**Who it is for**
- Schools and clubs that teach programming and electronics. Pupils add their own controller, cells and sensors.
- They need a bare four-wheel robot car chassis that drives out of the box and survives classroom handling.

**Volume and maker**
- 10,000 cars a year.
- We make teaching electronics, with board assembly, plastics, metalworking and cable lines, and suppliers for castings, rubber, sheet, printed and turned parts, motors and fasteners.

**Size and mass**
- At most 235 x 175 x 110 mm, leads plugged in.
- At most 420 g without controller and cells.
- At least 18 mm clear of the floor.

**Driving**
- Payload 0.3 kg, controller and cells included.
- At least 0.6 m/s on a level indoor floor.
- Climbs a 20° ramp loaded, and turns on the spot.
- Mean draw on a level floor at most 8 W, without the controller.

**Must fit**
- Two 14500 cells in series, 7.4 V, in a holder with a two-pole JST XH plug.
- An Uno-format controller. Holes from its corner: (13.97, 2.54), (15.24, 50.8), (66.04, 7.62), (66.04, 35.56) mm. It needs 5 V at 0.8 A.
- At least 40 free M2 or M3 fixing places for sensors.
- Drives and wheels interchange with the common TT format: gearbox 22.5 x 19 mm in section; two M3 holes 17.5 mm apart, 20.6 mm from the axle; shaft 5.4 mm, 3.7 mm over two flats, 9 mm proud.

**Handling**
- Wheels push on by thumb; everything bears 120 N. They pull off at 25 to 50 N.
- A stalled wheel must not destroy the electronics.
- No plug may do harm in a wrong socket.
- A drive is changed with one screwdriver, without soldering.
- Dry, dusty classrooms.

**Design reasoning**

**What the loads are**

At the mass limit with full payload the car weighs 0.72 kg, or 7.1 N: 1.8 N on each wheel. Driving is gentle. The hard cases are a turn on the spot, which drags every tyre sideways, and a thumb that pushes a wheel on with 120 N. The first sizes the motors, the second the structure.

**Steering without a steering gear**

A steered front axle needs a servo and linkage, and still can't turn the car on the spot. I drive all four wheels and run the two sides at different speeds.

The TT format sets each motor at right angles to its axle. Pointed outward, the motors would end 61 + 54.8 = 116 mm from the middle and become the bumpers. I point them inward. With a 122 mm wheelbase, 12.4 mm stays free between facing motor shafts.

**The circuit board is the frame**

A 1.5 mm aluminium plate would weigh 85 g and still need a wiring board of about 11 g. One FR4 board of 210 x 100 x 1.6 mm weighs about 60 g and does both jobs. The 3 N payload hardly stresses it: at the very nose it gives 3 N x 67 mm = 0.2 N m at the front drives, about 7 MPa even with a third of the width lost to holes.

Fitting a wheel decides the thickness. 120 N acts 14.8 mm below the board's middle, which makes 1.8 N m. If a 30 mm strip less two screw holes carries it, the stress is about 175 MPa. A 1.0 mm board would see about 440 MPa, more than FR4's roughly 350.

The tyres' inner faces are 105 mm apart, so a 100 mm board passes between them with 2.5 mm each side. Switch, sockets and modules sit in a band across the middle. Nose and tail keep 12 M3 holes, 36 M2 holes and a slot for the owner, besides the controller's four.

**Hanging the drives**

The gearbox's holes run parallel to the axle and the board's holes run vertically, so a piece with crossed holes must join them. A bent steel bracket, 14 mm wide and 1.5 mm thick, would see 120 N x 14 mm / 5.25 mm³ = 320 MPa and yield in mild steel. An aluminium 6063-T6 block of 26 x 14 x 5 mm sees about 30 MPa in bending and 27 MPa in twist, and yields near 170 MPa. It is sawn from extruded flat bar, then drilled and tapped.

The axle lies 14 mm under the board. That leaves 2.75 mm over the gearbox, enough for a 2.4 mm pan head or plain nut on the owner's screws. The blocks reach 12 mm below the axle, so 18 mm of clearance asks for a wheel of at least 60 mm. I take 65 mm.

**Ratio, torque and current**

A size 130 motor runs at 9,600 rpm on 6 V. At 48:1 the wheel turns at 200 rpm, or 0.68 m/s. A ratio of 120:1 would give 0.27 m/s.

| Case, per wheel | Working | Torque |
|---|---|---|
| 20° ramp | 7.1 N x sin 20° x 32.5 mm / 4 | 0.02 N m |
| Turn on the spot, friction 0.95 | 1.8 N x 0.95 x 32.5 mm | 0.055 N m |
| Drive, lasting / stalled | 5.2 mN m/A x 0.52 A x 48 x 0.62 at stall | 0.03 / 0.08 N m |

Two motors share one bridge channel that bears 1.2 A. A winding that stalls at 1.2 A would overload it twofold. I specify 10 ohm, which stalls at 0.6 A on 6 V, and give each motor a resettable fuse that holds 0.3 A and opens by 0.6 A. A loaded turn on the spot draws more than it holds, a miss that the check below leaves open. The controller holds the motors at 6 V by duty.

**48:1 inside 22.5 mm**

After the 3:1 crown stage, one spur pair would have to give 16:1. With a nine-tooth pinion its wheel would be 72 mm across. Four stages fit on the motor's shaft and two more axes instead: 10:30, 15:30, 15:30 and 9:36. At module 0.5 every spur pair has 45 teeth, so one centre distance of 11.25 mm serves all three.

The last stage carries 0.08 N m / 9 mm = 8.9 N at stall. It gets a 25° pressure angle and a 2.6 mm face, for about 20 MPa at the roots. Gears alternate between acetal and PA6, so no mesh runs like on like.

The three gears between motor pinion and output gear turn on two 2 mm hardened needle rollers. The output shaft runs directly in the outer case half. The overhung wheel loads that bearing with about 3.9 N, or 0.4 MPa, and with 0.7 MPa if all the load is at the nose. How greased acetal in ABS wears at 200 rpm is to be tested; if badly, the case needs a bronze bush. The wheel's inward thrust goes through the axle pin's end to the floor of its seat, and never through the idler.

**Mouldings by the forty thousand**

Four drives a car make 40,000 of each case half, gear, strap and rim a year, so these are injection moulded. The case halves split on the gearbox's mid-plane and serve all four corners. They are ABS, with draft on their walls. A TPU strap hooks over two lugs and holds the motor in its neck.

The rim is ABS. Its tyre seats are undercut and need two slides in the mould. The tyre is hollow natural rubber, pressed over a core and stretched onto the rim.

The wheel's socket is loose along most of its length. Only a 1.8 mm land with four crush ribs grips the shaft, for an estimated 30 to 45 N on and off.

**Sockets, leads and bought parts**

Motors, pins, screws, sockets, switch and capacitors are bought. Each motor has two 150 mm leads and a plug, which rises through a 9 mm hole near the board's centre. The supply passes a resettable fuse and the slide switch before it reaches both modules. The step-down module gives 5 V at 1 A. The fuses are specified but not drawn.

The 5 V outlet is a three-pole PH socket, whose middle pole stays unconnected. No XH plug enters it, and its own lead fits nowhere else. The motor sockets are two-pole PH. XH, like the supply, would save one bought socket, but the cells' plug would fit it and feed the bridge backward. That plug is 5.7 mm wide and can't enter a 4.9 mm opening.

**Building and changing a drive**

The gearbox is built in its outer half: output gear, lay pin, then third gear, idler and crown gear. The inner half closes it with pegs and two screws driven from one side. Motor, strap and block follow. Two M3 screws from above hold each drive to the board. Wheels go on next, and the motor plugs last.

To change a drive, the owner unplugs it and takes out its two deck screws. At the rear right those screws lie under the controller, which must come off first.

**Check against the brief**

- **Size:** met, 210 x 157 mm and about 96 mm over the lead loops.
- **Mass:** about 370 g from the parts; to be weighed.
- **Floor clearance:** met, 20.5 mm under the blocks.
- **Payload:** met by the board stress above.
- **Speed:** met by calculation, about 0.67 m/s with rolling drag of 3% of the weight.
- **Ramp:** met with the load near the middle, 0.02 against 0.03 N m lasting. With all of it at the lower end, tipping is to be tested.
- **Turn on the spot:** missed when loaded. With the load near the middle the torque suffices, but each motor takes about 0.4 A, above the 0.3 A that its fuse holds, so a lasting turn can open it. A resettable fuse opens at about twice what it holds, so one that held 0.4 A would let a 0.6 A stall last. Before release an electronic cut-out must replace each motor's fuse, one that works in both directions of current and passes starts and this turn, but opens when a 0.6 A stall lasts. Its circuit, threshold, delay and place on the board have still to be worked out, and the model doesn't have it. With all the load at the nose, a front wheel at full grip needs 3.1 N x 0.95 x 32.5 mm = 0.096 N m against 0.08 N m and may stall; that is to be tested. If it stalls, motors and driver must grow, unless the buyer, still to be asked, lets the load be kept near the middle.
- **Draw:** met. Even at rated torque the motors take 4 x 0.28 A x 6 V = 6.7 W.
- **5 V supply:** met, 1 A against 0.8 A.
- **Cells, controller and TT format:** met by a two-pole XH socket, the controller's four holes, a 22.5 x 19 mm gearbox with holes 17.5 mm apart and 20.6 mm from the axle, and a 5.4 x 3.7 mm shaft 9 mm proud.
- **Fixing places:** not yet surely met, 48, of which 42 stay clear of the controller. Two M2 holes beside the front deck screws have no room for a pan head or nut, which leaves 40. Two more at the nose lie 4.6 mm from M3 holes, where neighbouring pan heads need 4.8 mm; they must move 1 mm outward.
- **120 N on a wheel:** not yet surely met, and to be tested. The pin's 1.6 mm end flat presses on the ABS seat with 60 MPa, the hardest-worked spot, and ABS yields at about 45 MPa. A wider steel disc must be added under the pin; the model has none.
- **Pull-off force:** to be tested on first mouldings.
- **Stalled wheel:** missed until the cut-outs are worked out, and then to be tested. At 6 V a channel takes 1.2 A, its rating; full duty on full cells drives up to 2 x 8.4 V / 10 ohm = 1.7 A through it until the fuses have warmed up and open. With all four stalled and the controller at full draw, supply socket and switch carry about 3 A, their rating. At full duty on full cells the motors alone take 3.4 A, so the cut-outs must protect these two as well.
- **Wrong plugs:** met for all sockets, missed at the signal header. The cells' plug enters only its own socket, but its contacts, 2.5 mm apart, can also be pushed onto two of the header's bare pins, 2.54 mm apart. There up to 8.4 V can harm the driver's 5 V logic. Before release a six-pole socket strip, which takes the pins of the controller's leads, must replace the header; the model still has the bare pins. A motor's plug can enter the outlet, but covers two neighbouring poles, of which one is unconnected, so no current flows. The supply socket is dead once the cells are unplugged. The motor's plug is 5.8 x 4.5 mm and leaves 3.4 mm of a 9 mm cable hole free for another motor's two 1.4 mm leads.
- **Drive change:** met with one cross-head screwdriver, if the spare comes with its block, leads and plug. A bare TT gear motor also needs a spanner for the lock nuts, and its leads soldered; whether complete spares will do is a question for the buyer.
- **Dust:** the case seam stops only coarse dirt; to be tested.

The format also leaves only 0.85 mm of plastic outside the gearbox's mounting holes. Survival of classroom handling isn't shown: drop tests are due, and a tougher plastic if the cases crack.

design.py (build123d, millimetres) builds the pieces and their assembly, and ends with product, the parts list, where each made piece names the folder of its shop programs. Its other words: bodies: what moves as one, the first standing still; joins: how the copies of a body hold; joints: a tree, each at 0 in the pose drawn; holds_by: the pair that keeps a setting, or hand, or load; stops: copies that meet at the end of a range; couples: gears, screws, belts and cables; rolls: how it runs on the floor; cables: drawn only; order: each copy with the way it comes from, and how far; show: about six seconds of the product at work; along: threaded on before the wire is fixed; carries: the load of its use; yearly: how many are made in a year; spec: the ratings, loads, sizes and flows of such a product; drives: what moves each axis; tools: tool points with their payload. Part 1 of 2:

FILE: design.py
"""Four-wheel robot car chassis: a circuit board as the frame, four TT gear motors, four rubber-tyred wheels."""
import functools
from math import acos, atan2, cos, degrees, pi, radians, sin, tan

from build123d import *


# ---- Layout: the nose points to -x, the car's left side is -y
WHEELBASE, TRACK = 122, 131
TYRE_R, WHEEL_W = 32.5, 26
DRIVE_Y = 40  # mid-plane of the gearboxes
CORNERS = {"front left": (-1, -1), "front right": (-1, 1), "rear left": (1, -1), "rear right": (1, 1)}
SPOKE_ANGLE = {"front left": 83, "front right": 74, "rear left": 67, "rear right": 87}  # from +x toward +z
LABEL_ANGLE = {"front left": 50, "front right": 41, "rear left": 41, "rear right": 50}
TYRE_TURNED = ("front left", "rear left", "rear right")  # which way round each tyre sits
DRAFT, CORE_DRAFT = 1, 0.6
RUN_PLAY, PIN_PLAY, PRESS = 0.2, 0.1, 0.06  # on diameters: moulding in moulding, on a ground pin, round a pressed pin
MERGE = 0.5  # how far a feature reaches into the wall that it stands on

# ---- Gear train, 48:1. Heights are along the axle from the gearbox's mid-plane, outboard positive
MODULE, PRESSURE_ANGLE, TOOTH_THINNING, ROOT_ARC_H = 0.5, 20, 0.05, 0.2
MOTOR_PINION = dict(teeth=10, shift=0.25, addendum=0.85, dedendum=1.7)  # deep roots, for the crown gear's end play
SMALL = dict(teeth=15, shift=0.2)
LARGE = dict(teeth=30, shift=-0.2)
LAST_ANGLE = 25  # the last stage has stout teeth: about 20 MPa at the root with the wheel stalled
LAST_PINION = dict(teeth=9, shift=0.3, addendum=0.85, dedendum=1.4, angle=LAST_ANGLE)  # its roots clear the wheel's tips by 0.15
OUTPUT = dict(teeth=36, shift=-0.3, addendum=1.1, angle=LAST_ANGLE)  # long teeth, which stay in mesh when the bearings' play opens
CROWN_TEETH, CROWN_RADII = 30, (7.35, 7.7, 8.2)
CROWN_DISC_R, CROWN_DISC_T, CROWN_TOOTH_H, CROWN_PINION_H = 8.3, 1.2, 1.15, 6.1
CROWN_Z, IDLER_Z, THIRD_Z, OUTPUT_Z = -4.4, -1.2, 3.5, 5.3  # back faces of the gears
IDLER_T, THIRD_T, OUTPUT_T = 2.6, 1.4, 2.6  # face widths of the wheels
IDLER_PINION_H, COLLAR_D, END_PLAY = 6, 3.8, 0.15
CROWN_PLAY = 0.05  # the tooth force seats the crown gear on its boss, which sets the depth of the mesh
IDLER_PLAY = 0.3  # over the idler's hub: with the play under it, more than the output shaft can move in, so no wheel thrust passes through it
WEB_RADII, WEB_DEPTH = (4.9, 6.1), 0.7  # ring that thins the idler's web
LAY_X = MODULE * (LAST_PINION["teeth"] + OUTPUT["teeth"]) / 2
PIN_D, PIN_L, PIN_CHAMFER = 2, 17.8, 0.2  # needle roller DIN 5402-3, drawn at its greatest length (h13)
LAY_PIN_Z, AXLE_PIN_Z = -7.4, -6.8  # neither pin carries torque; the axle pin's end takes the wheel's inward thrust to the floor of its seat
AXLE_PIN_PLAY = 0.05  # under the longest axle pin, whose length sets the output shaft's end play
PINION_L = 4
KNURL_D, KNURL_L, KNURL_TEETH, KNURL_W = 2.14, 2.8, 8, 0.3  # straight knurl of the motor shaft, under the pinion
SHAFT_D, SHAFT_FLATS, SHAFT_OUT, FLAT_L = 5.4, 3.7, 9, 8  # TT motor shaft
SHAFT_HOLE_D, SHAFT_HOLE_L, SHAFT_COLLAR_D = 1.8, 5, 7
LEAD_IN, ROOT_R = 0.3, 0.3

# ---- Gearbox case: x runs from the axle toward the motor
CASE_H, CASE_W, CASE_END, CASE_CORNER_R, CASE_EDGE_R = 22.5, 19, 25.8, 5, 0.6  # TT motor envelope
CASE_WALL = 1.3
ROOM_Z = CASE_W / 2 - CASE_WALL
ROOM_CORNER, ROOM_END, ROOM_R, ROOM_FLOOR_R = 4.4, 24.6, 0.8, 0.4
ROOM_THROAT = ((18, 7.6), (21.3, 3.2))  # the room narrows between the screw bosses
NECK_END, NECK_R, NECK_W, MOTOR_PLAY = 37.3, 11.1, 17.2, 0.1
CRADLE_RIB_Y, CRADLE_RIB_W, CRADLE_RAMP = 5, 1, 1.5  # two ribs in each half hold the motor's flats without play
MOUNT_X, MOUNT_PITCH, MOUNT_HOLE_D, CASE_MOUNT_D = 20.6, 17.5, 3.2, 3.1  # TT motor mounting holes
CASE_SCREWS = [(22.9, side * 5) for side in (-1, 1)]
CASE_PILOT_D, CASE_PILOT_L, CASE_CLEAR_D, CASE_SINK_D, CASE_SINK_H = 1.6, 8, 2.2, 4.1, 1.8
SINK_PAD_X, SINK_PAD_W, SINK_PAD_H = 19.8, 13, 1.6  # floor under the sunk screw heads
TIGHT_PEGS, LOOSE_PEGS = [[(x, side * y) for side in (-1, 1)] for x, y in ((-8.5, 8.5), (24.2, 9.2))]
PEG_D, PEG_L, PEG_PLAY, FLOOR_GAP = 1.5, 3, 0.1, 0.4
PEG_GRIP = 0.03  # the pegs at the axle's end are pressed in, and keep the seam shut when a wheel is pulled off
PEG_RIBS, PEG_RIB_R, PEG_CRUSH = 3, 0.2, 0.16  # crush ribs in their holes keep the grip when peg and hole come out loose
BOSS_D, PIN_SEAT_PLAY = 4.8, 0.04
AXLE_FLOOR, LAY_FLOOR = AXLE_PIN_PLAY - AXLE_PIN_Z, FLOOR_GAP - LAY_PIN_Z  # depths of the pins' seats in the inner half, from the seam
CASE_RIB_T, CASE_RIB_H, CASE_TIE_H = 0.8, 5.8, 3.2  # ribs that take the push of fitting a wheel; the tie passes under the crown gear
PIP_D, PIP_TOP_D, PIP_H, BEARING_D, BEARING_H = 4, 3.8, 2, 7.6, 0.8
TAB_L, TAB_W, TAB_T, TAB_R, TAB_HOLE_D = 5, 5, 2.5, 1, 2.6
LUG_X, LUG_L, LUG_W, LUG_H, LUG_RAMP, HOOK_L, HOOK_T = 31.9, 2.7, 5, 2, 1.2, 0.8, 1
HOOK_WINDOW_X, HOOK_WINDOW_L, HOOK_WINDOW_W, SHUT_OFF = LUG_X - 0.55, 1.4, 5.8, 4  # the window through which the hook is moulded

# ---- Size 130 motor: the shaft points along z from the can's front face
MOTOR_X = 26.2
MOTOR_D, MOTOR_FLATS, CAN_L, CAP_L, CAP_EDGE_R = 20, 15, 20, 5, 1.8
TAIL_D, TAIL_L, MOTOR_SHAFT_D, MOTOR_SHAFT_REAR = 10, 1.6, 2, 3.6
CAN_WALL, NOSE_D, NOSE_L, MOTOR_SHAFT_FRONT, BUSH_PLAY = 0.5, 6.15, 1.6, 9.5, 0.05
DENT_AT, DENT_L, DENT_W, DENT_DEPTH = (4, -13), 4, 1.2, 0.3
CAP_KEY_W, CAP_KEY_L = 4, 2  # two keys of the end cap lie in notches of the can
MAGNET_BORE, MAGNET_W, MAGNET_L, STACK_MID = 13.4, 10.4, 12, -10
STACK_D, STACK_L, SHOE_T, POLE_W, POLE_GAP = 12.8, 9, 0.9, 2, 1.6
COIL_W, COIL_RADII, COIL_HEAD = 5.4, (1.5, 4.6), 1.8
BUSH_D, BUSH_L, SHAFT_EYE_D = 5, 1.6, 2.4
COMMUTATOR_D, COMMUTATOR_Z = 3.6, (-23.4, -18.5)
CAP_WALL, BRUSH_T, BRUSH_W, BRUSH_Z, TAG_X, TAG_OUT, TAG_HOLE_D = 1.2, 0.3, 2, -21.8, 5.6, 2.8, 1
BRUSH_TIP, BRUSH_KNEE, BRUSH_GRIP = -2, 1.1, 3

# ---- Motor strap
STRAP_T, STRAP_W, STRAP_END_W, STRAP_TIP_X, STRAP_STEP_X, STRAP_RING_D = 0.8, 9.4, 12.6, 29.7, 38.8, 13.6
STRAP_WINDOW_L, STRAP_WINDOW_W, STRAP_R = 5, 5.8, 0.4
STRAP_STRETCH = 0.35  # it is moulded short by this at the end cap, and again at the lugs
STRAP_STEP_L, STRAP_TIP_LIFT, STRAP_HUG, STRAP_RING_W = 0.6, 0.1, 0.15, 10.4
STRAP_END_X = MOTOR_X + CAN_L + CAP_L - STRAP_STRETCH

# ---- Motor block and screws
BLOCK_H, BLOCK_W, BLOCK_T, BLOCK_CHAMFER = 26, 14, 5, 0.3
AXLE_DROP = 14  # from the board down to the axle: an M3 nut or pan head fits between board and gearbox
DECK_SCREW_PITCH, THREAD_D, THREAD_PITCH = 8, 3, 0.5
THREAD_L, TAP_DRILL_D, TAP_DRILL_L = 6, 2.5, 8
DECK_SCREW_L, MOTOR_SCREW_L, CASE_SCREW_L = 6, 30, 14
M3_HEAD, M3_POINT = (5.6, 2.4), (0.36, 2.3)  # ISO 7045
CASE_SCREW_D, CASE_SCREW_HEAD, CASE_SCREW_POINT = 2, (3.8, 1.66), (1.6, 0.4)  # 2 mm tapping screw
NUT_FLATS, NUT_H, NUT_CHAMFER, NUT_COLLAR = 5.5, 2.4, 0.45, (5.2, 4, 0.4)  # ISO 10511

# ---- Rim: z along the axle from the wheel's mid-plane, outboard positive
RIM_R, RIM_EDGE_R = 26, 0.4
FLANGE_T, BEAD_R, BEAD_W, RIB_R, RIB_T, BARREL_R, GROOVE_DRAFT = 1.3, 24.8, 3, 25.8, 1.3, 24.2, 0.1  # the tyre's seats
BARREL_BORE = ((24.4, -13), (23, -11.6), (22.6, 7.4), (22.7, 9.4), (23.2, 9.6), (23.4, 11.6), (24.5, 13))
HUB_Z, HUB_BACK_Z, HUB_R, HUB_BACK_R = 8.7, 5.7, 8.2, 9.2
SPOKE_PAIRS, SPOKE_W, SPOKE_EDGE_R, SPOKE_REACH, SPOKE_DRAFT = 5, 2.3, 0.8, 23.7, 1.5
SPOKE_ROWS = ((6, 1.9, 8.2), (12, 2.1, 10.3), (18, 2.4, 11.8), (24.5, 2.7, 11.7))  # radius, offset to the side, height of the face
SPOKE_BACK = ((HUB_BACK_R + 0.4, HUB_BACK_Z), (13, 7), (13.1, 6.3), (18, 7.4))
HUB_BOSS_D, HUB_BOSS_END, HUB_BOSS_ROOT_R = 9, -14.5, 0.8
SOCKET_Z = DRIVE_Y + CASE_W / 2 + SHAFT_OUT - TRACK / 2  # the shaft's end bears here
SOCKET_LEAD_IN, HUB_WELL_D, HUB_WELL_FLOOR_D, HUB_FLOOR_T, HUB_HOLE_D = 0.5, 4.4, 4.1, 2, 2.2
SOCKET_PLAY, SOCKET_GRIP, CRUSH = 0.05, 0.02, 0.1  # on the shaft's diameter and flats: along the socket, on the land at its floor, on the land's four ribs
LAND_L, LAND_RAMP, CRUSH_RIB_R = 1.8, 0.6, 0.4  # only this short land grips: the wheel goes on and off with 30 to 45 N
LUG_CIRCLE_R, LUG_RECESS_D, LUG_RECESS_H, LUG_HOLE_D = 6.5, 2.5, 1.6, 1.2
DIMPLE_CIRCLE_R, DIMPLE_D, DIMPLE_H = 7, 1.2, 0.7
LABEL_L, LABEL_W, LABEL_R, LABEL_T = 12, 5, 0.6, 0.1

# ---- Tyre
TREAD_T, SIDEWALL_T, BEAD_PLAY, BEAD_NECK_R = 2.6, 2.6, 0.1, 27.5
TYRE_STRETCH = 0.55  # the beads are moulded 2% under the rim's seats
SHOULDER_R, GUARD_R, GUARD_FOOT_R, GUARD_STEP = 1.6, 27, 26.8, 0.4
CENTRE_GROOVE_W, CENTRE_FLOOR_W, GROOVE_W, GROOVE_DEPTH, TREAD_REPEATS = 1.1, 0.9, 0.6, 0.6, 27
TREAD_ARCS = (((-3.3, 4.5), (0.4, 3.3), (4.2, 4.3)),  # scallop: round the tyre, across from the middle
              ((-3.3, 4.2), (-1.5, 7.6), (2, 9.2)),  # hook
              ((0, 6), (3.7, 8.6), (5.3, 13.2)))  # shoulder arc

# ---- Chassis board
BOARD_NOSE, BOARD_TAIL, BOARD_W, BOARD_T, NOSE_R, TAIL_R = -111.5, 98.5, 100, 1.6, 30, 4
BOARD_Z = TYRE_R + AXLE_DROP
DECK_Z = BOARD_Z + BOARD_T
M3_HOLE, M2_HOLE, LEAD_HOLE = 3.2, 2.2, 1
BLOCK_X, BLOCK_Y = WHEELBASE / 2 - MOUNT_X, DRIVE_Y - CASE_W / 2 - BLOCK_T / 2
DECK_SCREWS = [(sx * BLOCK_X + side * DECK_SCREW_PITCH / 2, sy * BLOCK_Y) for sx, sy in CORNERS.values() for side in (-1, 1)]
UNO_CORNER = (95, 42.9)
UNO_HOLES = [(UNO_CORNER[0] - x, UNO_CORNER[1] - y) for x, y in ((13.97, 2.54), (15.24, 50.8), (66.04, 7.62), (66.04, 35.56))]  # Arduino Uno


def grid(xs, ys):
    return [(x, y) for x in xs for y in ys]


M3_HOLES = (DECK_SCREWS + UNO_HOLES + grid([94.5], (-46, 46)) + grid([-82.3], (-45.5, 45.5)) + grid([-97], (-39.3, 39.3))
            + grid([-101.5], (-7, 7)) + grid([89.5], (0.3, 14.6)) + grid([62.5], (-24.2, -39.2)))
M2_HOLES = (grid([-105.2], (-18.6, -9.8, 9.8, 18.6)) + grid((-91.4, -71.4, -48.3, -28.3), (-18.7, -0.7, 18.7)) + grid((-53.3, -21.3), (-13.5, 13.5))
            + grid((-54.2, -36.2, -16.2), (-43.9, -23.9, 23.9, 43.9)) + grid((54.5, 92.2), (-2.2, 17.8)))
NOSE_SLOT_X, NOSE_SLOT_L, NOSE_SLOT_W = -108.1, 15.2, 3.2
CABLE_HOLES, CABLE_HOLE_D = grid([-8.3], (-5.5, 5.5)), 9  # a motor plug passes beside the other motor's leads

# ---- Parts on the board
PITCH, POST_W, POST_GRIP, STRIP_H, STRIP_CHAMFER = 2.54, 0.64, 0.04, 2.5, 0.35  # 0.1 inch pin headers
LEG_L, HEADER_POST_H, MODULE_POST_H = 3, 8.5, 4.9
DRIVER_AT, DRIVER_SIZE, DRIVER_ROWS = (8.4, 8.3), (18.5, 20.5, 1.6), 6 * PITCH
STEP_DOWN_AT, STEP_DOWN_SIZE, STEP_DOWN_CORNERS = (9.3, -14.6), (17.3, 22.5, 1.2), (5.3, 9.4)
HEADER_AT, SPARE_POWER_AT = (0.1, 27.3), (14.9, 27.7)
SPARE_LAMP_AT, SPARE_LAMP_PITCH = (22.4, -13.2), 3.8
XH_PITCH, XH_L, XH_W, XH_H, XH_FRONT, XH_WALL, XH_FLOOR, XH_POST_H = 2.5, 7.4, 5.75, 7, 2.35, 0.75, 1.3, 6.2  # JST XH, two poles
XH_NOTCH_W, XH_NOTCH_H, XH_WINDOW_W, XH_WINDOW_H, XH_KEY = 1, 3, 1.5, 1.2, 0.3
PLUG_H, PLUG_PLAY, PLUG_FLANGE, PLUG_FLANGE_R, PLUG_CELL = 6.3, 0.08, (5.8, 4.5, 0.9), 0.5, (1.7, 1.7, 2)  # JST PH, two poles: the cells' XH plug can't enter its socket
MOTOR_SOCKETS = {"front left": (-6.8, -24.5), "rear left": (-6.8, -15.5), "rear right": (-6.8, 14.5), "front right": (-6.8, 23.5)}
SUPPLY_AT, OUTLET_AT = (21.9, -27.7), (21.9, 28.7)
PH_POLES, PH_PITCH, PH_ENDS, PH_W, PH_H, PH_FRONT, PH_WALL, PH_FLOOR = 3, 2, 1.9, 4.5, 6, 1.7, 0.5, 1.7  # JST PH: three poles at the outlet, two at each motor
PH_NOTCH_Y, PH_NOTCH_W, PH_NOTCH_H, PH_KEY_W = -0.5, 1.3, 2.5, 3
PH_POST_W, PH_POST_H, PH_HOLE = 0.5, 5.3, 0.75
CAPACITORS = {"motor rail": (0.4, -31.1), "5 V rail": (22.5, -7)}
CAPACITOR_D, CAPACITOR_H, CAPACITOR_PITCH, CAPACITOR_LEAD_D, CAPACITOR_HOLE = 6.3, 11.2, 2.5, 0.5, 0.8
SLEEVE_T, SLEEVE_MOUTH_D, CAPACITOR_EDGE_R, CRIMP_Z, CRIMP_R, CRIMP_DEPTH = 0.15, 4.2, 0.6, 2, 1, 0.3
SWITCH_AT, SWITCH_W, SWITCH_L, SWITCH_H, SWITCH_SKIN = (0.4, -41.5), 6.7, 12.7, 6.3, 0.35  # SS-12D10
SWITCH_PITCH, SWITCH_LEG, SWITCH_HOLE, SWITCH_TRAVEL = 4.7, (1.2, 0.6), 1.6, 2.2
SWITCH_FOOT_H, SWITCH_WINDOW_L, SWITCH_WINDOW_H, SWITCH_WINDOW_Z, SWITCH_WINDOW_PITCH = 1.4, 3, 1.6, 3, 7  # the frame latches on four lugs of the base
KNOB_W, KNOB_H, KNOB_PLAY = 3.9, 4.6, 0.1
KNOB_CROWN, KNOB_GROOVES, KNOB_GROOVE_PITCH, KNOB_GROOVE_R = 0.6, 3, 0.9, 0.2
SLIDER_W, SLIDER_L, SLIDER_T = 4.9, 8.6, 2.5
WIRE_D = 1.4
SHRINK_D, SHRINK_L, SHRINK_GRIP, SHRINK_PRESS = (2.8, 2), 4.5, 1.6, 0.04  # heat-shrink sleeve over each solder tag and its lead


def row(count, pitch=PITCH):
    return [(k - (count - 1) / 2) * pitch for k in range(count)]


def shifted(at, points):
    return [(at[0] + x, at[1] + y) for x, y in points]


DRIVER_PINS = grid(row(2, DRIVER_ROWS), row(8)[::-1])
STEP_DOWN_STRIPS = grid(row(2, 2 * STEP_DOWN_CORNERS[0]), row(2, 2 * STEP_DOWN_CORNERS[1]))
STEP_DOWN_PINS = [pin for at in STEP_DOWN_STRIPS for pin in shifted(at, grid(row(2), [0]))]
HEADER_PINS = shifted(HEADER_AT, grid([0], row(6)[::-1]))
MODULE_PINS = shifted(DRIVER_AT, DRIVER_PINS) + shifted(STEP_DOWN_AT, STEP_DOWN_PINS)
SOCKET_PINS = shifted(SUPPLY_AT, grid([0], row(2, XH_PITCH)))
MOTOR_SOCKET_PINS = [pin for at in MOTOR_SOCKETS.values() for pin in shifted(at, grid(row(2, PH_PITCH), [0]))]
OUTLET_PINS = shifted(OUTLET_AT, grid([0], row(PH_POLES, PH_PITCH)))
SPARE_POWER_PINS = shifted(SPARE_POWER_AT, grid(row(2), row(3)))
SPARE_LAMP_PINS = shifted(SPARE_LAMP_AT, grid(row(2, SPARE_LAMP_PITCH), [0]))
CAPACITOR_PINS = [pin for at in CAPACITORS.values() for pin in shifted(at, grid(row(2, CAPACITOR_PITCH), [0]))]
SWITCH_PINS = shifted(SWITCH_AT, grid([0], row(3, SWITCH_PITCH)))
UP = (Align.CENTER, Align.CENTER, Align.MIN)
DOWN = (Align.CENTER, Align.CENTER, Align.MAX)


# ---------------------------------------------------------------- sketches
def polar(radius, angle):
    return radius * cos(angle), radius * sin(angle)


def half_tooth(radius, teeth, shift, angle=PRESSURE_ANGLE, **_):
    """Half the angle that an involute tooth takes up at this radius."""
    alpha = radians(angle)
    at = acos(min(1, MODULE * teeth / 2 * cos(alpha) / radius))
    thickness = MODULE * (pi / 2 + 2 * shift * tan(alpha)) - TOOTH_THINNING
    return thickness / (MODULE * teeth) + tan(alpha) - alpha - tan(at) + at


def gear_outline(teeth, shift, addendum=1, dedendum=1.25, angle=PRESSURE_ANGLE):
    """A spur gear with fully rounded roots and one tooth on +x. Addendum and dedendum are in modules."""
    root_r, tip_r = MODULE * (teeth / 2 + shift - dedendum), MODULE * (teeth / 2 + shift + addendum)
    arc_r = root_r + ROOT_ARC_H
    foot_r = max(arc_r, MODULE * teeth / 2 * cos(radians(angle)))
    flank = [(r, half_tooth(r, teeth, shift, angle)) for r in (foot_r, (foot_r + tip_r) / 2, tip_r)]
    pitch, root_half = 2 * pi / teeth, flank[0][1]
    with BuildSketch(mode=Mode.PRIVATE) as outline:
        with BuildLine():
            for mid in (k * pitch for k in range(teeth)):
                for side in (-1, 1):
                    ThreePointArc(*[polar(r, mid + side * half) for r, half in flank])
                    if foot_r > arc_r:
                        Line(polar(arc_r, mid + side * root_half), polar(foot_r, mid + side * root_half))
                Line(polar(tip_r, mid - flank[2][1]), polar(tip_r, mid + flank[2][1]))
                ThreePointArc(polar(arc_r, mid + root_half), polar(root_r, mid + pitch / 2), polar(arc_r, mid + pitch - root_half))
        make_face()
    return outline.sketch


def crown_section(radius):
    """A crown tooth at this radius: the rack that rolls on the motor pinion there."""
    rolling_r = radius * MOTOR_PINION["teeth"] / CROWN_TEETH
    slope = tan(acos(MODULE * MOTOR_PINION["teeth"] / 2 * cos(radians(PRESSURE_ANGLE)) / rolling_r))
    half = pi * radius / CROWN_TEETH - rolling_r * half_tooth(rolling_r, **MOTOR_PINION) - TOOTH_THINNING
    foot, tip = [(half - (CROWN_Z + z + rolling_r) * slope, z) for z in (CROWN_DISC_T, CROWN_DISC_T + CROWN_TOOTH_H)]
    with BuildSketch(Plane.YZ.offset(radius), mode=Mode.PRIVATE) as section:
        Polygon(foot, tip, (-tip[0], tip[1]), (-foot[0], foot[1]), align=None)
    return section.sketch


def flatted(diameter, flats):
    """A circle with two flats, square to y."""
    with BuildSketch(mode=Mode.PRIVATE) as outline:
        Circle(diameter / 2)
        Rectangle(2 * diameter, flats, mode=Mode.INTERSECT)
    return outline.sketch


def both_sides(points):
    """An outline from its upper half, given from left to right."""
    return [*[(x, -y) for x, y in points], *points[::-1]]


def core_pin(tip_d, length):
    """A drafted hole that narrows along +z."""
    with BuildPart(mode=Mode.PRIVATE) as pin:
        Cone(tip_d / 2 + length * tan(radians(CORE_DRAFT)), tip_d / 2, length, align=UP)
    return pin.part


def mouth(diameter):
    """The lead-in of a hole that runs along +z."""
    with BuildPart(mode=Mode.PRIVATE) as cone:
        Cone(diameter / 2 + LEAD_IN, diameter / 2 - LEAD_IN, 2 * LEAD_IN, align=UP)
    return cone.part


# ---------------------------------------------------------------- gears
def running_bore(height):
    """A gear's bore, with a lead-in at the end that meets the pin first."""
    radius = (PIN_D + PIN_PLAY) / 2
    with BuildPart(mode=Mode.PRIVATE) as bore:
        Cylinder(radius, height, align=UP)
        with Locations((0, 0, height)):
            Cone(radius, radius + LEAD_IN, LEAD_IN, align=DOWN)
    return bore.part


def make_motor_pinion():
    with BuildPart() as pinion:
        extrude(gear_outline(**MOTOR_PINION), PINION_L)
        with Locations((0, 0, PINION_L)):
            CounterSinkHole((MOTOR_SHAFT_D - PRESS) / 2, MOTOR_SHAFT_D / 2 + LEAD_IN / 2, counter_sink_angle=60)
    return pinion.part


def make_crown_gear():
    height = THIRD_Z - CROWN_Z - END_PLAY
    with BuildPart() as tooth:
        loft([crown_section(radius) for radius in CROWN_RADII], ruled=True)
    with BuildPart() as gear:
        Cylinder(CROWN_DISC_R, CROWN_DISC_T, align=UP)
        with PolarLocations(0, CROWN_TEETH):
            add(tooth.part)
        extrude(gear_outline(**SMALL), CROWN_PINION_H)
        Cylinder(COLLAR_D / 2, height, align=UP)
        add(running_bore(height), mode=Mode.SUBTRACT)
    return gear.part


def make_idler_gear():
    height = OUTPUT_Z - IDLER_Z - IDLER_PLAY
    with BuildPart() as gear:
        extrude(gear_outline(**LARGE), IDLER_T)
        with BuildSketch(Plane.XY.offset(IDLER_T)):
            Circle(WEB_RADII[1])
            Circle(WEB_RADII[0], mode=Mode.SUBTRACT)
        extrude(amount=-WEB_DEPTH, mode=Mode.SUBTRACT)
        fillet(gear.edges(Select.LAST).group_by(Axis.Z)[0], ROOT_R)
        extrude(gear_outline(**SMALL), IDLER_PINION_H)
        Cylinder(BOSS_D / 2, height, align=UP)
        add(running_bore(height), mode=Mode.SUBTRACT)
    return gear.part


def make_third_gear():
    height = ROOM_Z - THIRD_Z - END_PLAY
    with BuildPart() as gear:
        extrude(gear_outline(**LARGE), THIRD_T)
        extrude(gear_outline(**LAST_PINION), height)
        add(running_bore(height), mode=Mode.SUBTRACT)
    return gear.part


def make_output_gear():
    length = CASE_W / 2 + SHAFT_OUT - OUTPUT_Z
    with BuildPart() as gear:
        extrude(gear_outline(**OUTPUT), OUTPUT_T)
        Cylinder(SHAFT_COLLAR_D / 2, ROOM_Z - OUTPUT_Z - END_PLAY, align=UP)
        Cylinder(SHAFT_D / 2, length - FLAT_L, align=UP)
        extrude(flatted(SHAFT_D, SHAFT_FLATS), length)
        chamfer(gear.edges().group_by(Axis.Z)[-1], LEAD_IN)
        Cylinder((PIN_D - PRESS) / 2, AXLE_PIN_Z + PIN_L - OUTPUT_Z, align=UP, mode=Mode.SUBTRACT)
        add(mouth(PIN_D), mode=Mode.SUBTRACT)
        with Locations((0, 0, length)):
            Hole(SHAFT_HOLE_D / 2, SHAFT_HOLE_L)
    return gear.part


def make_gear_pin():
    with BuildPart() as pin:
        Cylinder(PIN_D / 2, PIN_L, align=UP)
        chamfer(pin.edges().filter_by(GeomType.CIRCLE), PIN_CHAMFER)
    return pin.part


# ---------------------------------------------------------------- gearbox case
def gear_room():
    inside = CASE_H / 2 - CASE_WALL
    (throat_x, _), (_, throat_y) = ROOM_THROAT
    with BuildPart(mode=Mode.PRIVATE) as room:
        with BuildSketch() as plan:
            Polygon(*both_sides([(-inside, ROOM_CORNER), (-ROOM_CORNER, inside), (throat_x, inside), *ROOM_THROAT, (ROOM_END, throat_y)]), align=None)
            fillet(plan.vertices().filter_by(lambda corner: corner.X < ROOM_END), ROOM_R)
        extrude(amount=ROOM_Z)
        draft(room.faces().filter_by(lambda face: abs(face.normal_at().Z) < 0.1), Plane.XY, CORE_DRAFT)
        fillet(room.edges().group_by(Axis.Z)[-1], ROOM_FLOOR_R)
    return room.part


def neck_solid(diameter, flats, start, end, end_draft=CORE_DRAFT):
    """Half a flatted cylinder along x, whose ends lean in from the parting."""
    with BuildPart(mode=Mode.PRIVATE) as neck:
        with BuildSketch(Plane.YZ.offset(start)):
            add(flatted(diameter, flats))
        extrude(amount=end - start)
        with BuildSketch(Plane.XZ):
            Polygon((start, 0), (end, 0), (end - flats * tan(radians(end_draft)), flats), (start + flats * tan(radians(CORE_DRAFT)), flats), align=None)
        extrude(amount=diameter, both=True, mode=Mode.INTERSECT)
    return neck.part


def motor_room():
    """The motor's cradle, and the seat of its nose in the bulkhead."""
    with BuildPart(mode=Mode.PRIVATE) as room:
        add(neck_solid(MOTOR_D + 2 * MOTOR_PLAY, MOTOR_FLATS + 2 * MOTOR_PLAY, MOTOR_X, NECK_END + 2 * MERGE, SHUT_OFF))
        add(neck_solid(NOSE_D + MOTOR_PLAY, MOTOR_FLATS, ROOM_END - MERGE, MOTOR_X + MERGE))
    return room.part


def hook_window():
    """The room through the neck's wall and under the hook."""
    floor, top = MOTOR_FLATS / 2, NECK_W / 2 + LUG_H - HOOK_T
    with BuildPart(mode=Mode.PRIVATE) as window:
        with BuildSketch(Plane.XY.offset(floor)):
            with Locations((HOOK_WINDOW_X, 0)):
                Rectangle(HOOK_WINDOW_L, HOOK_WINDOW_W)
        extrude(amount=top - floor, taper=SHUT_OFF)
    return window.part


@functools.cache
def case_shell():
    """What both halves share. The parting lies at z = 0."""
    neck_top, lug_top = NECK_W / 2, NECK_W / 2 + LUG_H
    floor, rib_start, rib_end = MOTOR_FLATS / 2 + MOTOR_PLAY, MOTOR_X + MERGE, NECK_END - MERGE
    with BuildPart() as shell:
        with BuildSketch() as plan:
            Polygon(*both_sides([(-CASE_H / 2, CASE_H / 2), (CASE_END, CASE_H / 2)]), align=None)
            fillet(plan.vertices().group_by(Axis.X)[0], CASE_CORNER_R)
        extrude(amount=CASE_W / 2, taper=CORE_DRAFT)
        fillet(shell.edges().group_by(Axis.Z)[-1], CASE_EDGE_R)
        add(neck_solid(2 * NECK_R, NECK_W, ROOM_END, NECK_END))
        with BuildSketch(Plane.XZ):
            Polygon((LUG_X, neck_top), (LUG_X + LUG_L, neck_top), (LUG_X + LUG_L - LUG_RAMP, lug_top), (LUG_X - HOOK_L, lug_top),
                    (LUG_X - HOOK_L, lug_top - HOOK_T), (LUG_X - 0.1, lug_top - HOOK_T), align=None)
        extrude(amount=LUG_W / 2, both=True)
        add(hook_window(), mode=Mode.SUBTRACT)
        add(gear_room(), mode=Mode.SUBTRACT)
        add(motor_room(), mode=Mode.SUBTRACT)
        for y in row(2, 2 * CRADLE_RIB_Y):
            with BuildSketch(Plane.XZ.offset(y)):
                Polygon((rib_start, floor), (rib_start + CRADLE_RAMP, MOTOR_FLATS / 2), (rib_end - CRADLE_RAMP, MOTOR_FLATS / 2), (rib_end, floor), align=None)
            extrude(amount=CRADLE_RIB_W / 2, both=True)
        with Locations(*grid([MOUNT_X], row(2, MOUNT_PITCH))):
            add(core_pin(CASE_MOUNT_D, CASE_W / 2), mode=Mode.SUBTRACT)
    return shell.part


def make_inner_case():
    bosses = ((0, END_PLAY - IDLER_Z, AXLE_FLOOR, PIN_PLAY), (LAY_X, CROWN_PLAY - CROWN_Z, LAY_FLOOR, PIN_SEAT_PLAY))
    reach = CASE_H / 2 - CASE_WALL + MERGE
    with BuildPart() as case:
        add(case_shell())
        with Locations((SINK_PAD_X, 0, ROOM_Z - SINK_PAD_H)):
            Box(ROOM_END - SINK_PAD_X + MERGE, SINK_PAD_W, SINK_PAD_H + MERGE, align=(Align.MIN, Align.CENTER, Align.MIN))
        for x, face, *_ in bosses:
            with BuildSketch(Plane.XY.offset(face)):
                with Locations((x, 0)):
                    Circle(BOSS_D / 2)
            extrude(amount=ROOM_Z - face, taper=-DRAFT)
            fillet(case.edges(Select.LAST).filter_by(GeomType.CIRCLE).sort_by(Axis.Z)[-1], ROOT_R)
        for turn, length, height in ((0, LAY_X, CASE_TIE_H), (90, reach, CASE_RIB_H), (180, reach, CASE_RIB_H), (270, reach, CASE_RIB_H)):
            with BuildSketch(Plane.XY.offset(ROOM_Z - height)):
                Rectangle(length, CASE_RIB_T, turn, align=(Align.MIN, Align.CENTER))
            extrude(amount=height + MERGE, taper=-CORE_DRAFT)
        for x, face, floor, play in bosses:
            with Locations((x, 0, face)):
                Cylinder((PIN_D + play) / 2, floor - face, align=UP, mode=Mode.SUBTRACT)
                add(mouth(PIN_D + play), mode=Mode.SUBTRACT)
        with BuildSketch() as tab:
            with Locations((MERGE - CASE_H / 2, 0)):
                Rectangle(TAB_L + MERGE, TAB_W, align=(Align.MAX, Align.CENTER))
            fillet(tab.vertices().group_by(Axis.X)[0], TAB_R)
            with Locations((-CASE_H / 2 - TAB_L / 2, 0)):
                Circle(TAB_HOLE_D / 2, mode=Mode.SUBTRACT)
        extrude(amount=TAB_T)
        with Locations(*CASE_SCREWS):
            add(core_pin(CASE_CLEAR_D, CASE_W / 2 - CASE_SINK_H), mode=Mode.SUBTRACT)
            with Locations((0, 0, CASE_W / 2)):
                Cylinder(CASE_SINK_D / 2, CASE_SINK_H, align=DOWN, mode=Mode.SUBTRACT)
        with Locations(*TIGHT_PEGS, *LOOSE_PEGS):
            Cylinder(PEG_D / 2, PEG_L, align=DOWN)
        chamfer(case.edges().group_by(Axis.Z)[0], LEAD_IN)
    return case.part


def make_outer_case():
    with BuildPart() as case:
        add(case_shell())
        with Locations((0, 0, CASE_W / 2)):
            Cylinder(BEARING_D / 2, BEARING_H, align=UP)
        with Locations((LAY_X, 0, CASE_W / 2)):
            Cone(PIP_D / 2, PIP_TOP_D / 2, PIP_H, align=UP)
        Hole((SHAFT_D + RUN_PLAY) / 2)
        with Locations((0, 0, ROOM_Z)):
            add(mouth(SHAFT_D + RUN_PLAY), mode=Mode.SUBTRACT)
        with Locations((LAY_X, 0, ROOM_Z)):
            Cylinder((PIN_D + PIN_SEAT_PLAY) / 2, LAY_PIN_Z + PIN_L - ROOM_Z, align=UP, mode=Mode.SUBTRACT)
            add(mouth(PIN_D + PIN_SEAT_PLAY), mode=Mode.SUBTRACT)
        with Locations(*CASE_SCREWS):
            Cylinder(CASE_PILOT_D / 2, CASE_PILOT_L, align=UP, mode=Mode.SUBTRACT)
            add(mouth(CASE_PILOT_D), mode=Mode.SUBTRACT)
        with Locations(*LOOSE_PEGS):
            Cylinder((PEG_D + PEG_PLAY) / 2, PEG_L + FLOOR_GAP, align=UP, mode=Mode.SUBTRACT)
        with Locations(*TIGHT_PEGS):
            Cylinder((PEG_D - PEG_GRIP) / 2, PEG_L + FLOOR_GAP, align=UP, mode=Mode.SUBTRACT)
            with PolarLocations((PEG_D - PEG_CRUSH) / 2 + PEG_RIB_R, PEG_RIBS):
                Cylinder(PEG_RIB_R, PEG_L + FLOOR_GAP, align=UP)
            add(mouth(PEG_D), mode=Mode.SUBTRACT)
    return case.part


def strap_line(out):
    """The strap seen from above, `out` from its inner face: from one tip round the motor's end cap to the other."""
    side = [(STRAP_TIP_X, NECK_W / 2 + STRAP_TIP_LIFT + out), (NECK_END, NECK_W / 2 + out), (STRAP_END_X + out, MOTOR_FLATS / 2 - STRAP_HUG + out)]
    with BuildSketch(Plane.XZ, mode=Mode.PRIVATE) as outline:
        Polygon(*both_sides(side), align=None)
        fillet(outline.vertices().group_by(Axis.X)[-1], CAP_EDGE_R + out)
    return outline.sketch


def make_motor_strap():
    with BuildPart() as strap:
        extrude(strap_line(STRAP_T), STRAP_END_W / 2, both=True)
        extrude(strap_line(0), STRAP_END_W / 2, both=True, mode=Mode.SUBTRACT)
        with BuildSketch() as plan:
            Polygon(*both_sides([(STRAP_TIP_X, STRAP_END_W / 2), (STRAP_STEP_X, STRAP_END_W / 2), (STRAP_STEP_X + STRAP_STEP_L, STRAP_W / 2),
                                 (STRAP_END_X + 2 * STRAP_T, STRAP_W / 2)]), align=None)
            with Locations((LUG_X + STRAP_STRETCH + STRAP_WINDOW_L / 2, 0)):
                Rectangle(STRAP_WINDOW_L, STRAP_WINDOW_W, mode=Mode.SUBTRACT)
            fillet(plan.vertices(), STRAP_R)
        extrude(amount=NECK_W, both=True, mode=Mode.INTERSECT)
        with BuildSketch(Plane.YZ.offset(STRAP_END_X)):
            add(flatted(STRAP_RING_D, STRAP_RING_W))
        extrude(amount=STRAP_T)
        with BuildSketch(Plane.YZ.offset(STRAP_END_X)):
            Circle((TAIL_D + RUN_PLAY) / 2)
        extrude(amount=2 * STRAP_T, both=True, mode=Mode.SUBTRACT)
    return strap.part


# ---------------------------------------------------------------- motor (bought)
def cap_keys():
    """Where the end cap's keys take the place of the can's wall."""
    with BuildSketch(mode=Mode.PRIVATE) as keys:
        Circle(MOTOR_D / 2)
        Circle(MOTOR_D / 2 - CAP_WALL, mode=Mode.SUBTRACT)
        Rectangle(2 * MOTOR_D, CAP_KEY_W, mode=Mode.INTERSECT)
    return keys.sketch


def make_motor_can():
    with BuildPart() as can:
        extrude(flatted(MOTOR_D, MOTOR_FLATS), -CAN_L)
        fillet(can.edges().group_by(Axis.Z)[-1], CAN_WALL)
        Cylinder(NOSE_D / 2, NOSE_L, align=UP)
        with BuildSketch(Plane.XY.offset(-CAN_WALL)):
            add(flatted(MOTOR_D - 2 * CAN_WALL, MOTOR_FLATS - 2 * CAN_WALL))
        extrude(amount=-CAN_L, mode=Mode.SUBTRACT)
        with Locations((0, 0, -CAN_WALL)):
            Cylinder(BUSH_D / 2, BUSH_L, align=UP, mode=Mode.SUBTRACT)
        Hole(SHAFT_EYE_D / 2)
        for face in (Plane.XZ.offset(MOTOR_FLATS / 2), Plane.XZ.offset(DENT_DEPTH - MOTOR_FLATS / 2)):
            with BuildSketch(face):
                with Locations(*grid(row(2, 2 * DENT_AT[0]), [DENT_AT[1]])):
                    SlotOverall(DENT_L, DENT_W, rotation=90)
            extrude(amount=-DENT_DEPTH, mode=Mode.SUBTRACT)
        with BuildSketch(Plane.XY.offset(-CAN_L)):
            add(cap_keys())
        extrude(amount=CAP_KEY_L, mode=Mode.SUBTRACT)
    return can.part


def make_motor_bush():
    with BuildPart() as bush:
        Cylinder(BUSH_D / 2, BUSH_L, align=UP)
        Hole((MOTOR_SHAFT_D + BUSH_PLAY) / 2)
    return bush.part


def make_motor_magnet():
    with BuildPart() as magnet:
        with BuildSketch():
            Circle(MOTOR_D / 2 - CAN_WALL)
            Circle(MAGNET_BORE / 2, mode=Mode.SUBTRACT)
            Rectangle(MOTOR_D, MAGNET_W, align=(Align.MIN, Align.CENTER), mode=Mode.INTERSECT)
        extrude(amount=MAGNET_L / 2, both=True)
    return magnet.part


def brush_outline():
    """A leaf that lies on the commutator and leaves through the cap's flat as a solder tag."""
    touch, bend = COMMUTATOR_D / 2 + BUSH_PLAY / 2, MOTOR_FLATS / 2 - BRUSH_GRIP
    with BuildSketch(mode=Mode.PRIVATE) as leaf:
        Polygon((touch, BRUSH_TIP), (touch + BRUSH_T, BRUSH_TIP), (touch + BRUSH_T, BRUSH_KNEE - BRUSH_T / 3), (TAG_X + BRUSH_T, bend - BRUSH_T / 3),
                (TAG_X + BRUSH_T, MOTOR_FLATS / 2 + TAG_OUT), (TAG_X, MOTOR_FLATS / 2 + TAG_OUT), (TAG_X, bend), (touch, BRUSH_KNEE), align=None)
    return leaf.sketch


def make_motor_brush():
    with BuildPart() as brush:
        extrude(brush_outline(), BRUSH_W / 2, both=True)
        with BuildSketch(Plane.YZ):
            with Locations((MOTOR_FLATS / 2 + TAG_OUT - TAG_HOLE_D, 0)):
                Circle(TAG_HOLE_D / 2)
        extrude(amount=MOTOR_D, mode=Mode.SUBTRACT)
    return brush.part


def make_motor_cap():
    with BuildPart() as cap:
        extrude(flatted(MOTOR_D, MOTOR_FLATS), -CAP_L)
        fillet(cap.edges().group_by(Axis.Z)[0], CAP_EDGE_R)
        with Locations((0, 0, -CAP_L)):
            Cylinder(TAIL_D / 2, TAIL_L, align=DOWN)
        fillet(cap.edges().group_by(Axis.Z)[0], TAIL_L / 2)
        extrude(flatted(MOTOR_D - 2 * CAP_WALL, MOTOR_FLATS - 2 * CAP_WALL), CAP_WALL - CAP_L, mode=Mode.SUBTRACT)
        with Locations((0, 0, CAP_WALL - CAP_L)):
            Cylinder(BUSH_D / 2, BUSH_L, align=DOWN, mode=Mode.SUBTRACT)
        Hole(SHAFT_EYE_D / 2)
        with Locations(*[(x, MOTOR_FLATS / 2, BRUSH_Z + CAN_L) for x in row(2, 2 * TAG_X + BRUSH_T)]):
            Box(BRUSH_T, 2 * BRUSH_GRIP, BRUSH_W, mode=Mode.SUBTRACT)
        extrude(cap_keys(), CAP_KEY_L)
    return cap.part


def make_motor_rotor():
    rear = -CAN_L - CAP_L - MOTOR_SHAFT_REAR
    with BuildPart() as rotor:
        with Locations((0, 0, rear)):
            Cylinder(MOTOR_SHAFT_D / 2, MOTOR_SHAFT_FRONT - rear, align=UP)
        chamfer(rotor.edges().filter_by(GeomType.CIRCLE), PIN_CHAMFER)
        with BuildSketch(Plane.XY.offset(MOTOR_SHAFT_FRONT - PINION_L / 2)):
            with PolarLocations(KNURL_D / 2, KNURL_TEETH):
                Polygon((0, 0), (-KNURL_W / 2, KNURL_W / 2), (-KNURL_W / 2, -KNURL_W / 2), align=None)
        extrude(amount=KNURL_L / 2, both=True)
        with BuildSketch(Plane.XY.offset(STACK_MID)):
            Circle(STACK_D / 2)
            Circle(STACK_D / 2 - SHOE_T, mode=Mode.SUBTRACT)
            with PolarLocations(STACK_D / 2, 3, start_angle=60):
                Rectangle(4 * SHOE_T, POLE_GAP, mode=Mode.SUBTRACT)
            with PolarLocations(0, 3):
                Rectangle((STACK_D - SHOE_T) / 2, POLE_W, align=(Align.MIN, Align.CENTER))
        extrude(amount=STACK_L / 2, both=True)
        with Locations((0, 0, COMMUTATOR_Z[0])):
            Cylinder(COMMUTATOR_D / 2, COMMUTATOR_Z[1] - COMMUTATOR_Z[0], align=UP)
        with Locations((0, 0, -CAN_WALL - 2 * END_PLAY)):
            Cylinder(COMMUTATOR_D / 2, COIL_HEAD, align=DOWN)
    return rotor.part


def make_motor_winding():
    with BuildPart() as winding:
        with BuildSketch(Plane.YZ.offset(COIL_RADII[0])) as coil:
            RectangleRounded(COIL_W, STACK_L + 2 * COIL_HEAD, COIL_HEAD)
            Rectangle(POLE_W, STACK_L, mode=Mode.SUBTRACT)
        one = extrude(coil.sketch, COIL_RADII[1] - COIL_RADII[0], mode=Mode.PRIVATE)
        with PolarLocations(0, 3):
            add(one)
    return winding.part


def make_lead_sleeve():
    """The tag enters at z = 0, and the lead leaves along +z."""
    with BuildPart() as sleeve:
        Cone(SHRINK_D[0] / 2, SHRINK_D[1] / 2, SHRINK_L, align=UP)
        Hole(WIRE_D / 2)
        Box(BRUSH_T - SHRINK_PRESS, BRUSH_W - SHRINK_PRESS, SHRINK_GRIP, align=UP, mode=Mode.SUBTRACT)
    return sleeve.part


# ---------------------------------------------------------------- fixings
def make_motor_block():
    """z = 0 is the end that bears on the board."""
    with BuildPart() as block:
        Box(BLOCK_W, BLOCK_T, BLOCK_H, align=DOWN)
        chamfer(block.edges().group_by(Axis.Z)[-1], BLOCK_CHAMFER)
        with Locations(*grid(row(2, DECK_SCREW_PITCH), [0])):
            Hole(THREAD_D / 2, THREAD_L)
            Hole(TAP_DRILL_D / 2, TAP_DRILL_L)
        with BuildSketch(Plane.XZ):
            with Locations(*grid([0], [z - AXLE_DROP for z in row(2, MOUNT_PITCH)])):
                Circle(MOUNT_HOLE_D / 2)
        extrude(amount=BLOCK_T, both=True, mode=Mode.SUBTRACT)
    return block.part


def pan_screw(diameter, length, head, point):
    """A pan head with a cross recess; `point` is the length and end diameter of the tip."""
    head_r, head_h = head[0] / 2, head[1]
    with BuildPart() as screw:
        with BuildSketch(Plane.XZ):
            with BuildLine():
                Polyline((head_r, 0.45 * head_h), (head_r, 0), (diameter / 2, 0), (diameter / 2, point[0] - length), (point[1] / 2, -length), (0, -length), (0, head_h), (0.55 * head_r, head_h))
                ThreePointArc((0.55 * head_r, head_h), (0.86 * head_r, 0.8 * head_h), (head_r, 0.45 * head_h))
            make_face()
        revolve(axis=Axis.Z)
        for plane in (Plane.XZ, Plane.YZ):
            with BuildSketch(plane):
                Polygon((-0.2 * head_r, 0.3 * head_h), (0.2 * head_r, 0.3 * head_h), (0.62 * head_r, 1.05 * head_h), (-0.62 * head_r, 1.05 * head_h), align=None)
            extrude(amount=0.13 * head_r, both=True, mode=Mode.SUBTRACT)
    return screw.part


def make_deck_screw():
    return pan_screw(THREAD_D, DECK_SCREW_L, M3_HEAD, M3_POINT)


def make_motor_screw():
    return pan_screw(THREAD_D, MOTOR_SCREW_L, M3_HEAD, M3_POINT)


def make_case_screw():
    return pan_screw(CASE_SCREW_D, CASE_SCREW_L, CASE_SCREW_HEAD, CASE_SCREW_POINT)


def make_nut():
    with BuildPart() as nut:
        with BuildSketch(Plane.XZ) as section:
            with Locations((THREAD_D / 2, 0)):
                Rectangle((NUT_FLATS - THREAD_D) / 2 + NUT_CHAMFER, NUT_H, align=(Align.MIN, Align.MIN))
            chamfer(section.vertices().group_by(Axis.X)[-1], NUT_CHAMFER)
        revolve(axis=Axis.Z)
        with BuildSketch():
            RegularPolygon(NUT_FLATS / 2, 6, major_radius=False)
        extrude(amount=NUT_H, mode=Mode.INTERSECT)
        Cylinder(NUT_COLLAR[0] / 2, NUT_COLLAR[1], align=UP)
        chamfer(nut.edges().group_by(Axis.Z)[-1], NUT_COLLAR[2])
        Hole(THREAD_D / 2)
    return nut.part

# ---------------------------------------------------------------- wheel
def spoke_section(radius, offset, face):
    back = HUB_BACK_Z - 2 * MERGE
    foot = SPOKE_W / 2 + (face - back) * tan(radians(SPOKE_DRAFT))
    with BuildSketch(Plane.YZ.offset(radius), mode=Mode.PRIVATE) as section:
        Polygon((offset - foot, back), (offset + foot, back), (offset + SPOKE_W / 2, face), (offset - SPOKE_W / 2, face), align=None)
        fillet(section.vertices().group_by(Axis.Y)[-1], SPOKE_EDGE_R)
    return section.sketch


def socket_section(play, z):
    """The outline of the TT motor shaft, with play."""
    return Pos(0, 0, z) * flatted(SHAFT_D + play, SHAFT_FLATS + play)


def make_rim():
    half = WHEEL_W / 2
    seat_out, seat_in = half - FLANGE_T, half - FLANGE_T - BEAD_W
    outside = [(RIM_R, half), (RIM_R, seat_out + GROOVE_DRAFT), (BEAD_R, seat_out), (BEAD_R, seat_in), (RIB_R, seat_in - GROOVE_DRAFT),
               (RIB_R, seat_in - RIB_T + GROOVE_DRAFT), (BARREL_R, seat_in - RIB_T)]
    land = SOCKET_Z - LAND_L
    with BuildPart() as spokes:
        loft([spoke_section(*station) for station in SPOKE_ROWS])
        with BuildSketch(Plane.XZ):
            Polygon((0, HUB_BACK_Z), *SPOKE_BACK, (SPOKE_REACH, SPOKE_BACK[-1][1]), (SPOKE_REACH, half), (0, half), align=None)
        extrude(amount=HUB_R, both=True, mode=Mode.INTERSECT)
        mirror(about=Plane.XZ)
    with BuildPart() as rim:
        with BuildSketch(Plane.XZ) as barrel:
            Polygon(*[(r, -z) for r, z in outside], *outside[::-1], *BARREL_BORE[::-1], align=None)
            fillet(barrel.vertices().group_by(Axis.Y)[-1], RIM_EDGE_R)
        revolve(axis=Axis.Z)
        with BuildSketch(Plane.XZ) as hub:
            root_r = HUB_BOSS_D / 2 + (HUB_BACK_Z - HUB_BOSS_END) * tan(radians(DRAFT))
            Polygon((0, HUB_BOSS_END), (HUB_BOSS_D / 2, HUB_BOSS_END), (root_r, HUB_BACK_Z), (HUB_BACK_R, HUB_BACK_Z), (HUB_R, HUB_Z), (0, HUB_Z), align=None)
            fillet([hub.vertices().sort_by_distance(corner)[0] for corner in ((root_r, HUB_BACK_Z, 0), (HUB_R, HUB_Z, 0))], HUB_BOSS_ROOT_R)
        revolve(axis=Axis.Z)
        with PolarLocations(0, SPOKE_PAIRS):
            add(spokes.part)
        extrude(socket_section(SOCKET_PLAY, HUB_BOSS_END), land - LAND_RAMP - HUB_BOSS_END, mode=Mode.SUBTRACT)
        loft([socket_section(SOCKET_PLAY, land - LAND_RAMP), socket_section(-SOCKET_GRIP, land)], mode=Mode.SUBTRACT)
        extrude(socket_section(-SOCKET_GRIP, land), LAND_L, mode=Mode.SUBTRACT)
        chamfer(rim.faces().sort_by(Axis.Z)[0].inner_wires()[0].edges(), SOCKET_LEAD_IN)
        with Locations(*grid(row(2, SHAFT_D - CRUSH + 2 * CRUSH_RIB_R), [0]), *grid([0], row(2, SHAFT_FLATS - CRUSH + 2 * CRUSH_RIB_R))):
            with Locations((0, 0, land + LEAD_IN)):
                Cone(CRUSH_RIB_R / 2, CRUSH_RIB_R, LAND_RAMP, align=DOWN)
                Cylinder(CRUSH_RIB_R, LAND_L, align=UP)
        with Locations((0, 0, SOCKET_Z + HUB_FLOOR_T)):
            Cone(HUB_WELL_FLOOR_D / 2, HUB_WELL_D / 2, HUB_Z - SOCKET_Z - HUB_FLOOR_T, align=UP, mode=Mode.SUBTRACT)
        Hole(HUB_HOLE_D / 2)
        with Locations((0, 0, half)):
            with PolarLocations(LUG_CIRCLE_R, SPOKE_PAIRS, start_angle=180 / SPOKE_PAIRS):
                CounterBoreHole(LUG_HOLE_D / 2, LUG_RECESS_D / 2, half - HUB_Z + LUG_RECESS_H, half - HUB_BACK_Z + MERGE)
            with PolarLocations(DIMPLE_CIRCLE_R, SPOKE_PAIRS):
                Hole(DIMPLE_D / 2, half - HUB_Z + DIMPLE_H)
    return rim.part


def tyre_section():
    half, seat = WHEEL_W / 2, WHEEL_W / 2 - FLANGE_T
    bore, toe, inside = BEAD_R - TYRE_STRETCH, seat - BEAD_W + BEAD_PLAY, half - SIDEWALL_T
    side = [(TYRE_R - GROOVE_DEPTH, CENTRE_FLOOR_W / 2), (TYRE_R, CENTRE_GROOVE_W / 2), (TYRE_R, half), (GUARD_R, half), (GUARD_FOOT_R, half - GUARD_STEP),
            (RIM_R, half - GUARD_STEP), (RIM_R, seat), (bore, seat), (bore, toe), (RIB_R, toe), (BEAD_NECK_R, inside), (TYRE_R - TREAD_T, inside)]
    with BuildSketch(Plane.XZ, mode=Mode.PRIVATE) as section:
        Polygon(*both_sides(side), align=None)
        corners = both_sides([(TYRE_R, half), (TYRE_R - TREAD_T, inside)])
        fillet([section.vertices().sort_by_distance((*corner, 0))[0] for corner in corners], SHOULDER_R)
    return section.sketch


def make_tyre():
    with BuildPart() as grooves:
        for arc in TREAD_ARCS:
            with BuildSketch(Plane.YZ.offset(TYRE_R - TREAD_T)):
                with BuildLine(mode=Mode.PRIVATE) as path:
                    ThreePointArc(*arc)
                SlotArc(path.edges()[0], GROOVE_W)
            extrude(amount=TREAD_T + MERGE)
        Cylinder(TYRE_R - GROOVE_DEPTH, 2 * WHEEL_W, rotation=(0, 0, 180), mode=Mode.SUBTRACT)
        mirror(about=Plane.XY)
    with BuildPart() as tyre:
        revolve(tyre_section(), Axis.Z)
        with PolarLocations(0, TREAD_REPEATS):
            add(grooves.part, mode=Mode.SUBTRACT)
    return tyre.part


def make_hub_label():
    with BuildPart() as label:
        with BuildSketch():
            RectangleRounded(LABEL_L, LABEL_W, LABEL_R)
        extrude(amount=LABEL_T)
    return label.part


# ---------------------------------------------------------------- boards
def make_chassis_board():
    with BuildPart() as board:
        with BuildSketch() as plan:
            Polygon(*both_sides([(BOARD_NOSE, BOARD_W / 2), (BOARD_TAIL, BOARD_W / 2)]), align=None)
            fillet(plan.vertices().group_by(Axis.X)[-1], TAIL_R)
            fillet(plan.vertices().group_by(Axis.X)[0], NOSE_R)
            with Locations((NOSE_SLOT_X, 0)):
                SlotOverall(NOSE_SLOT_L, NOSE_SLOT_W, rotation=90, mode=Mode.SUBTRACT)
        extrude(amount=BOARD_T)
        for holes, diameter in ((M3_HOLES, M3_HOLE), (M2_HOLES, M2_HOLE), (CABLE_HOLES, CABLE_HOLE_D), (SWITCH_PINS, SWITCH_HOLE), (CAPACITOR_PINS, CAPACITOR_HOLE),
                                (MODULE_PINS + HEADER_PINS + SOCKET_PINS + SPARE_POWER_PINS + SPARE_LAMP_PINS, LEAD_HOLE), (MOTOR_SOCKET_PINS + OUTLET_PINS, PH_HOLE)):
            with Locations(*holes):
                Hole(diameter / 2)
    return board.part


def module_board(size, pins):
    with BuildPart() as board:
        Box(*size, align=UP)
        with Locations(*pins):
            Hole(LEAD_HOLE / 2)
    return board.part


def make_driver_board():
    return module_board(DRIVER_SIZE, DRIVER_PINS)


def make_step_down_board():
    return module_board(STEP_DOWN_SIZE, STEP_DOWN_PINS)


# ---------------------------------------------------------------- parts on the board (bought); z = 0 is the deck
def pin_strip(count):
    with BuildSketch() as cell:
        Rectangle(PITCH, PITCH)
        chamfer(cell.vertices(), STRIP_CHAMFER)
    with BuildPart() as strip:
        with BuildSketch() as plan:
            with Locations(*grid(row(count), [0])):
                add(cell.sketch)
                Rectangle(POST_W - POST_GRIP, POST_W - POST_GRIP, mode=Mode.SUBTRACT)
        extrude(amount=STRIP_H)
    return strip.part


def post(height, width=POST_W):
    with BuildPart() as pin:
        with Locations((0, 0, -LEG_L)):
            Box(width, width, LEG_L + height, align=UP)
        chamfer(pin.edges().filter_by(Axis.Z, reverse=True), width / 4)
    return pin.part


def make_driver_strip():
    return pin_strip(8)


def make_step_down_strip():
    return pin_strip(2)


def make_header_strip():
    return pin_strip(6)


def make_module_pin():
    return post(MODULE_POST_H)


def make_header_pin():
    return post(HEADER_POST_H)


def make_socket_pin():
    return post(XH_POST_H)


def make_socket():
    """The origin lies between the pins; the latch windows face -y."""
    middle = XH_W / 2 - XH_FRONT
    with BuildPart() as socket:
        with Locations((0, middle)):
            Box(XH_L, XH_W, XH_H, align=UP)
        with Locations((0, middle, XH_FLOOR)):
            Box(XH_L - 2 * XH_WALL, XH_W - 2 * XH_WALL, XH_H, align=UP, mode=Mode.SUBTRACT)
        with Locations((0, XH_WALL + XH_NOTCH_W / 2 - XH_FRONT, XH_H)):
            Box(XH_L, XH_NOTCH_W, XH_NOTCH_H, align=DOWN, mode=Mode.SUBTRACT)
        for x in row(2, XH_PITCH):
            with Locations((x, 0)):
                Box(POST_W, POST_W, XH_H, mode=Mode.SUBTRACT)
            with Locations((x, XH_WALL - XH_FRONT, XH_FLOOR)):
                Box(XH_WINDOW_W, 2 * XH_KEY, XH_H, align=UP, mode=Mode.SUBTRACT)
            with Locations((x, -XH_FRONT, XH_FLOOR)):
                Box(XH_WINDOW_W, 2 * XH_WALL, XH_WINDOW_H, align=UP, mode=Mode.SUBTRACT)
    return socket.part


def make_outlet_pin():
    return post(PH_POST_H, PH_POST_W)
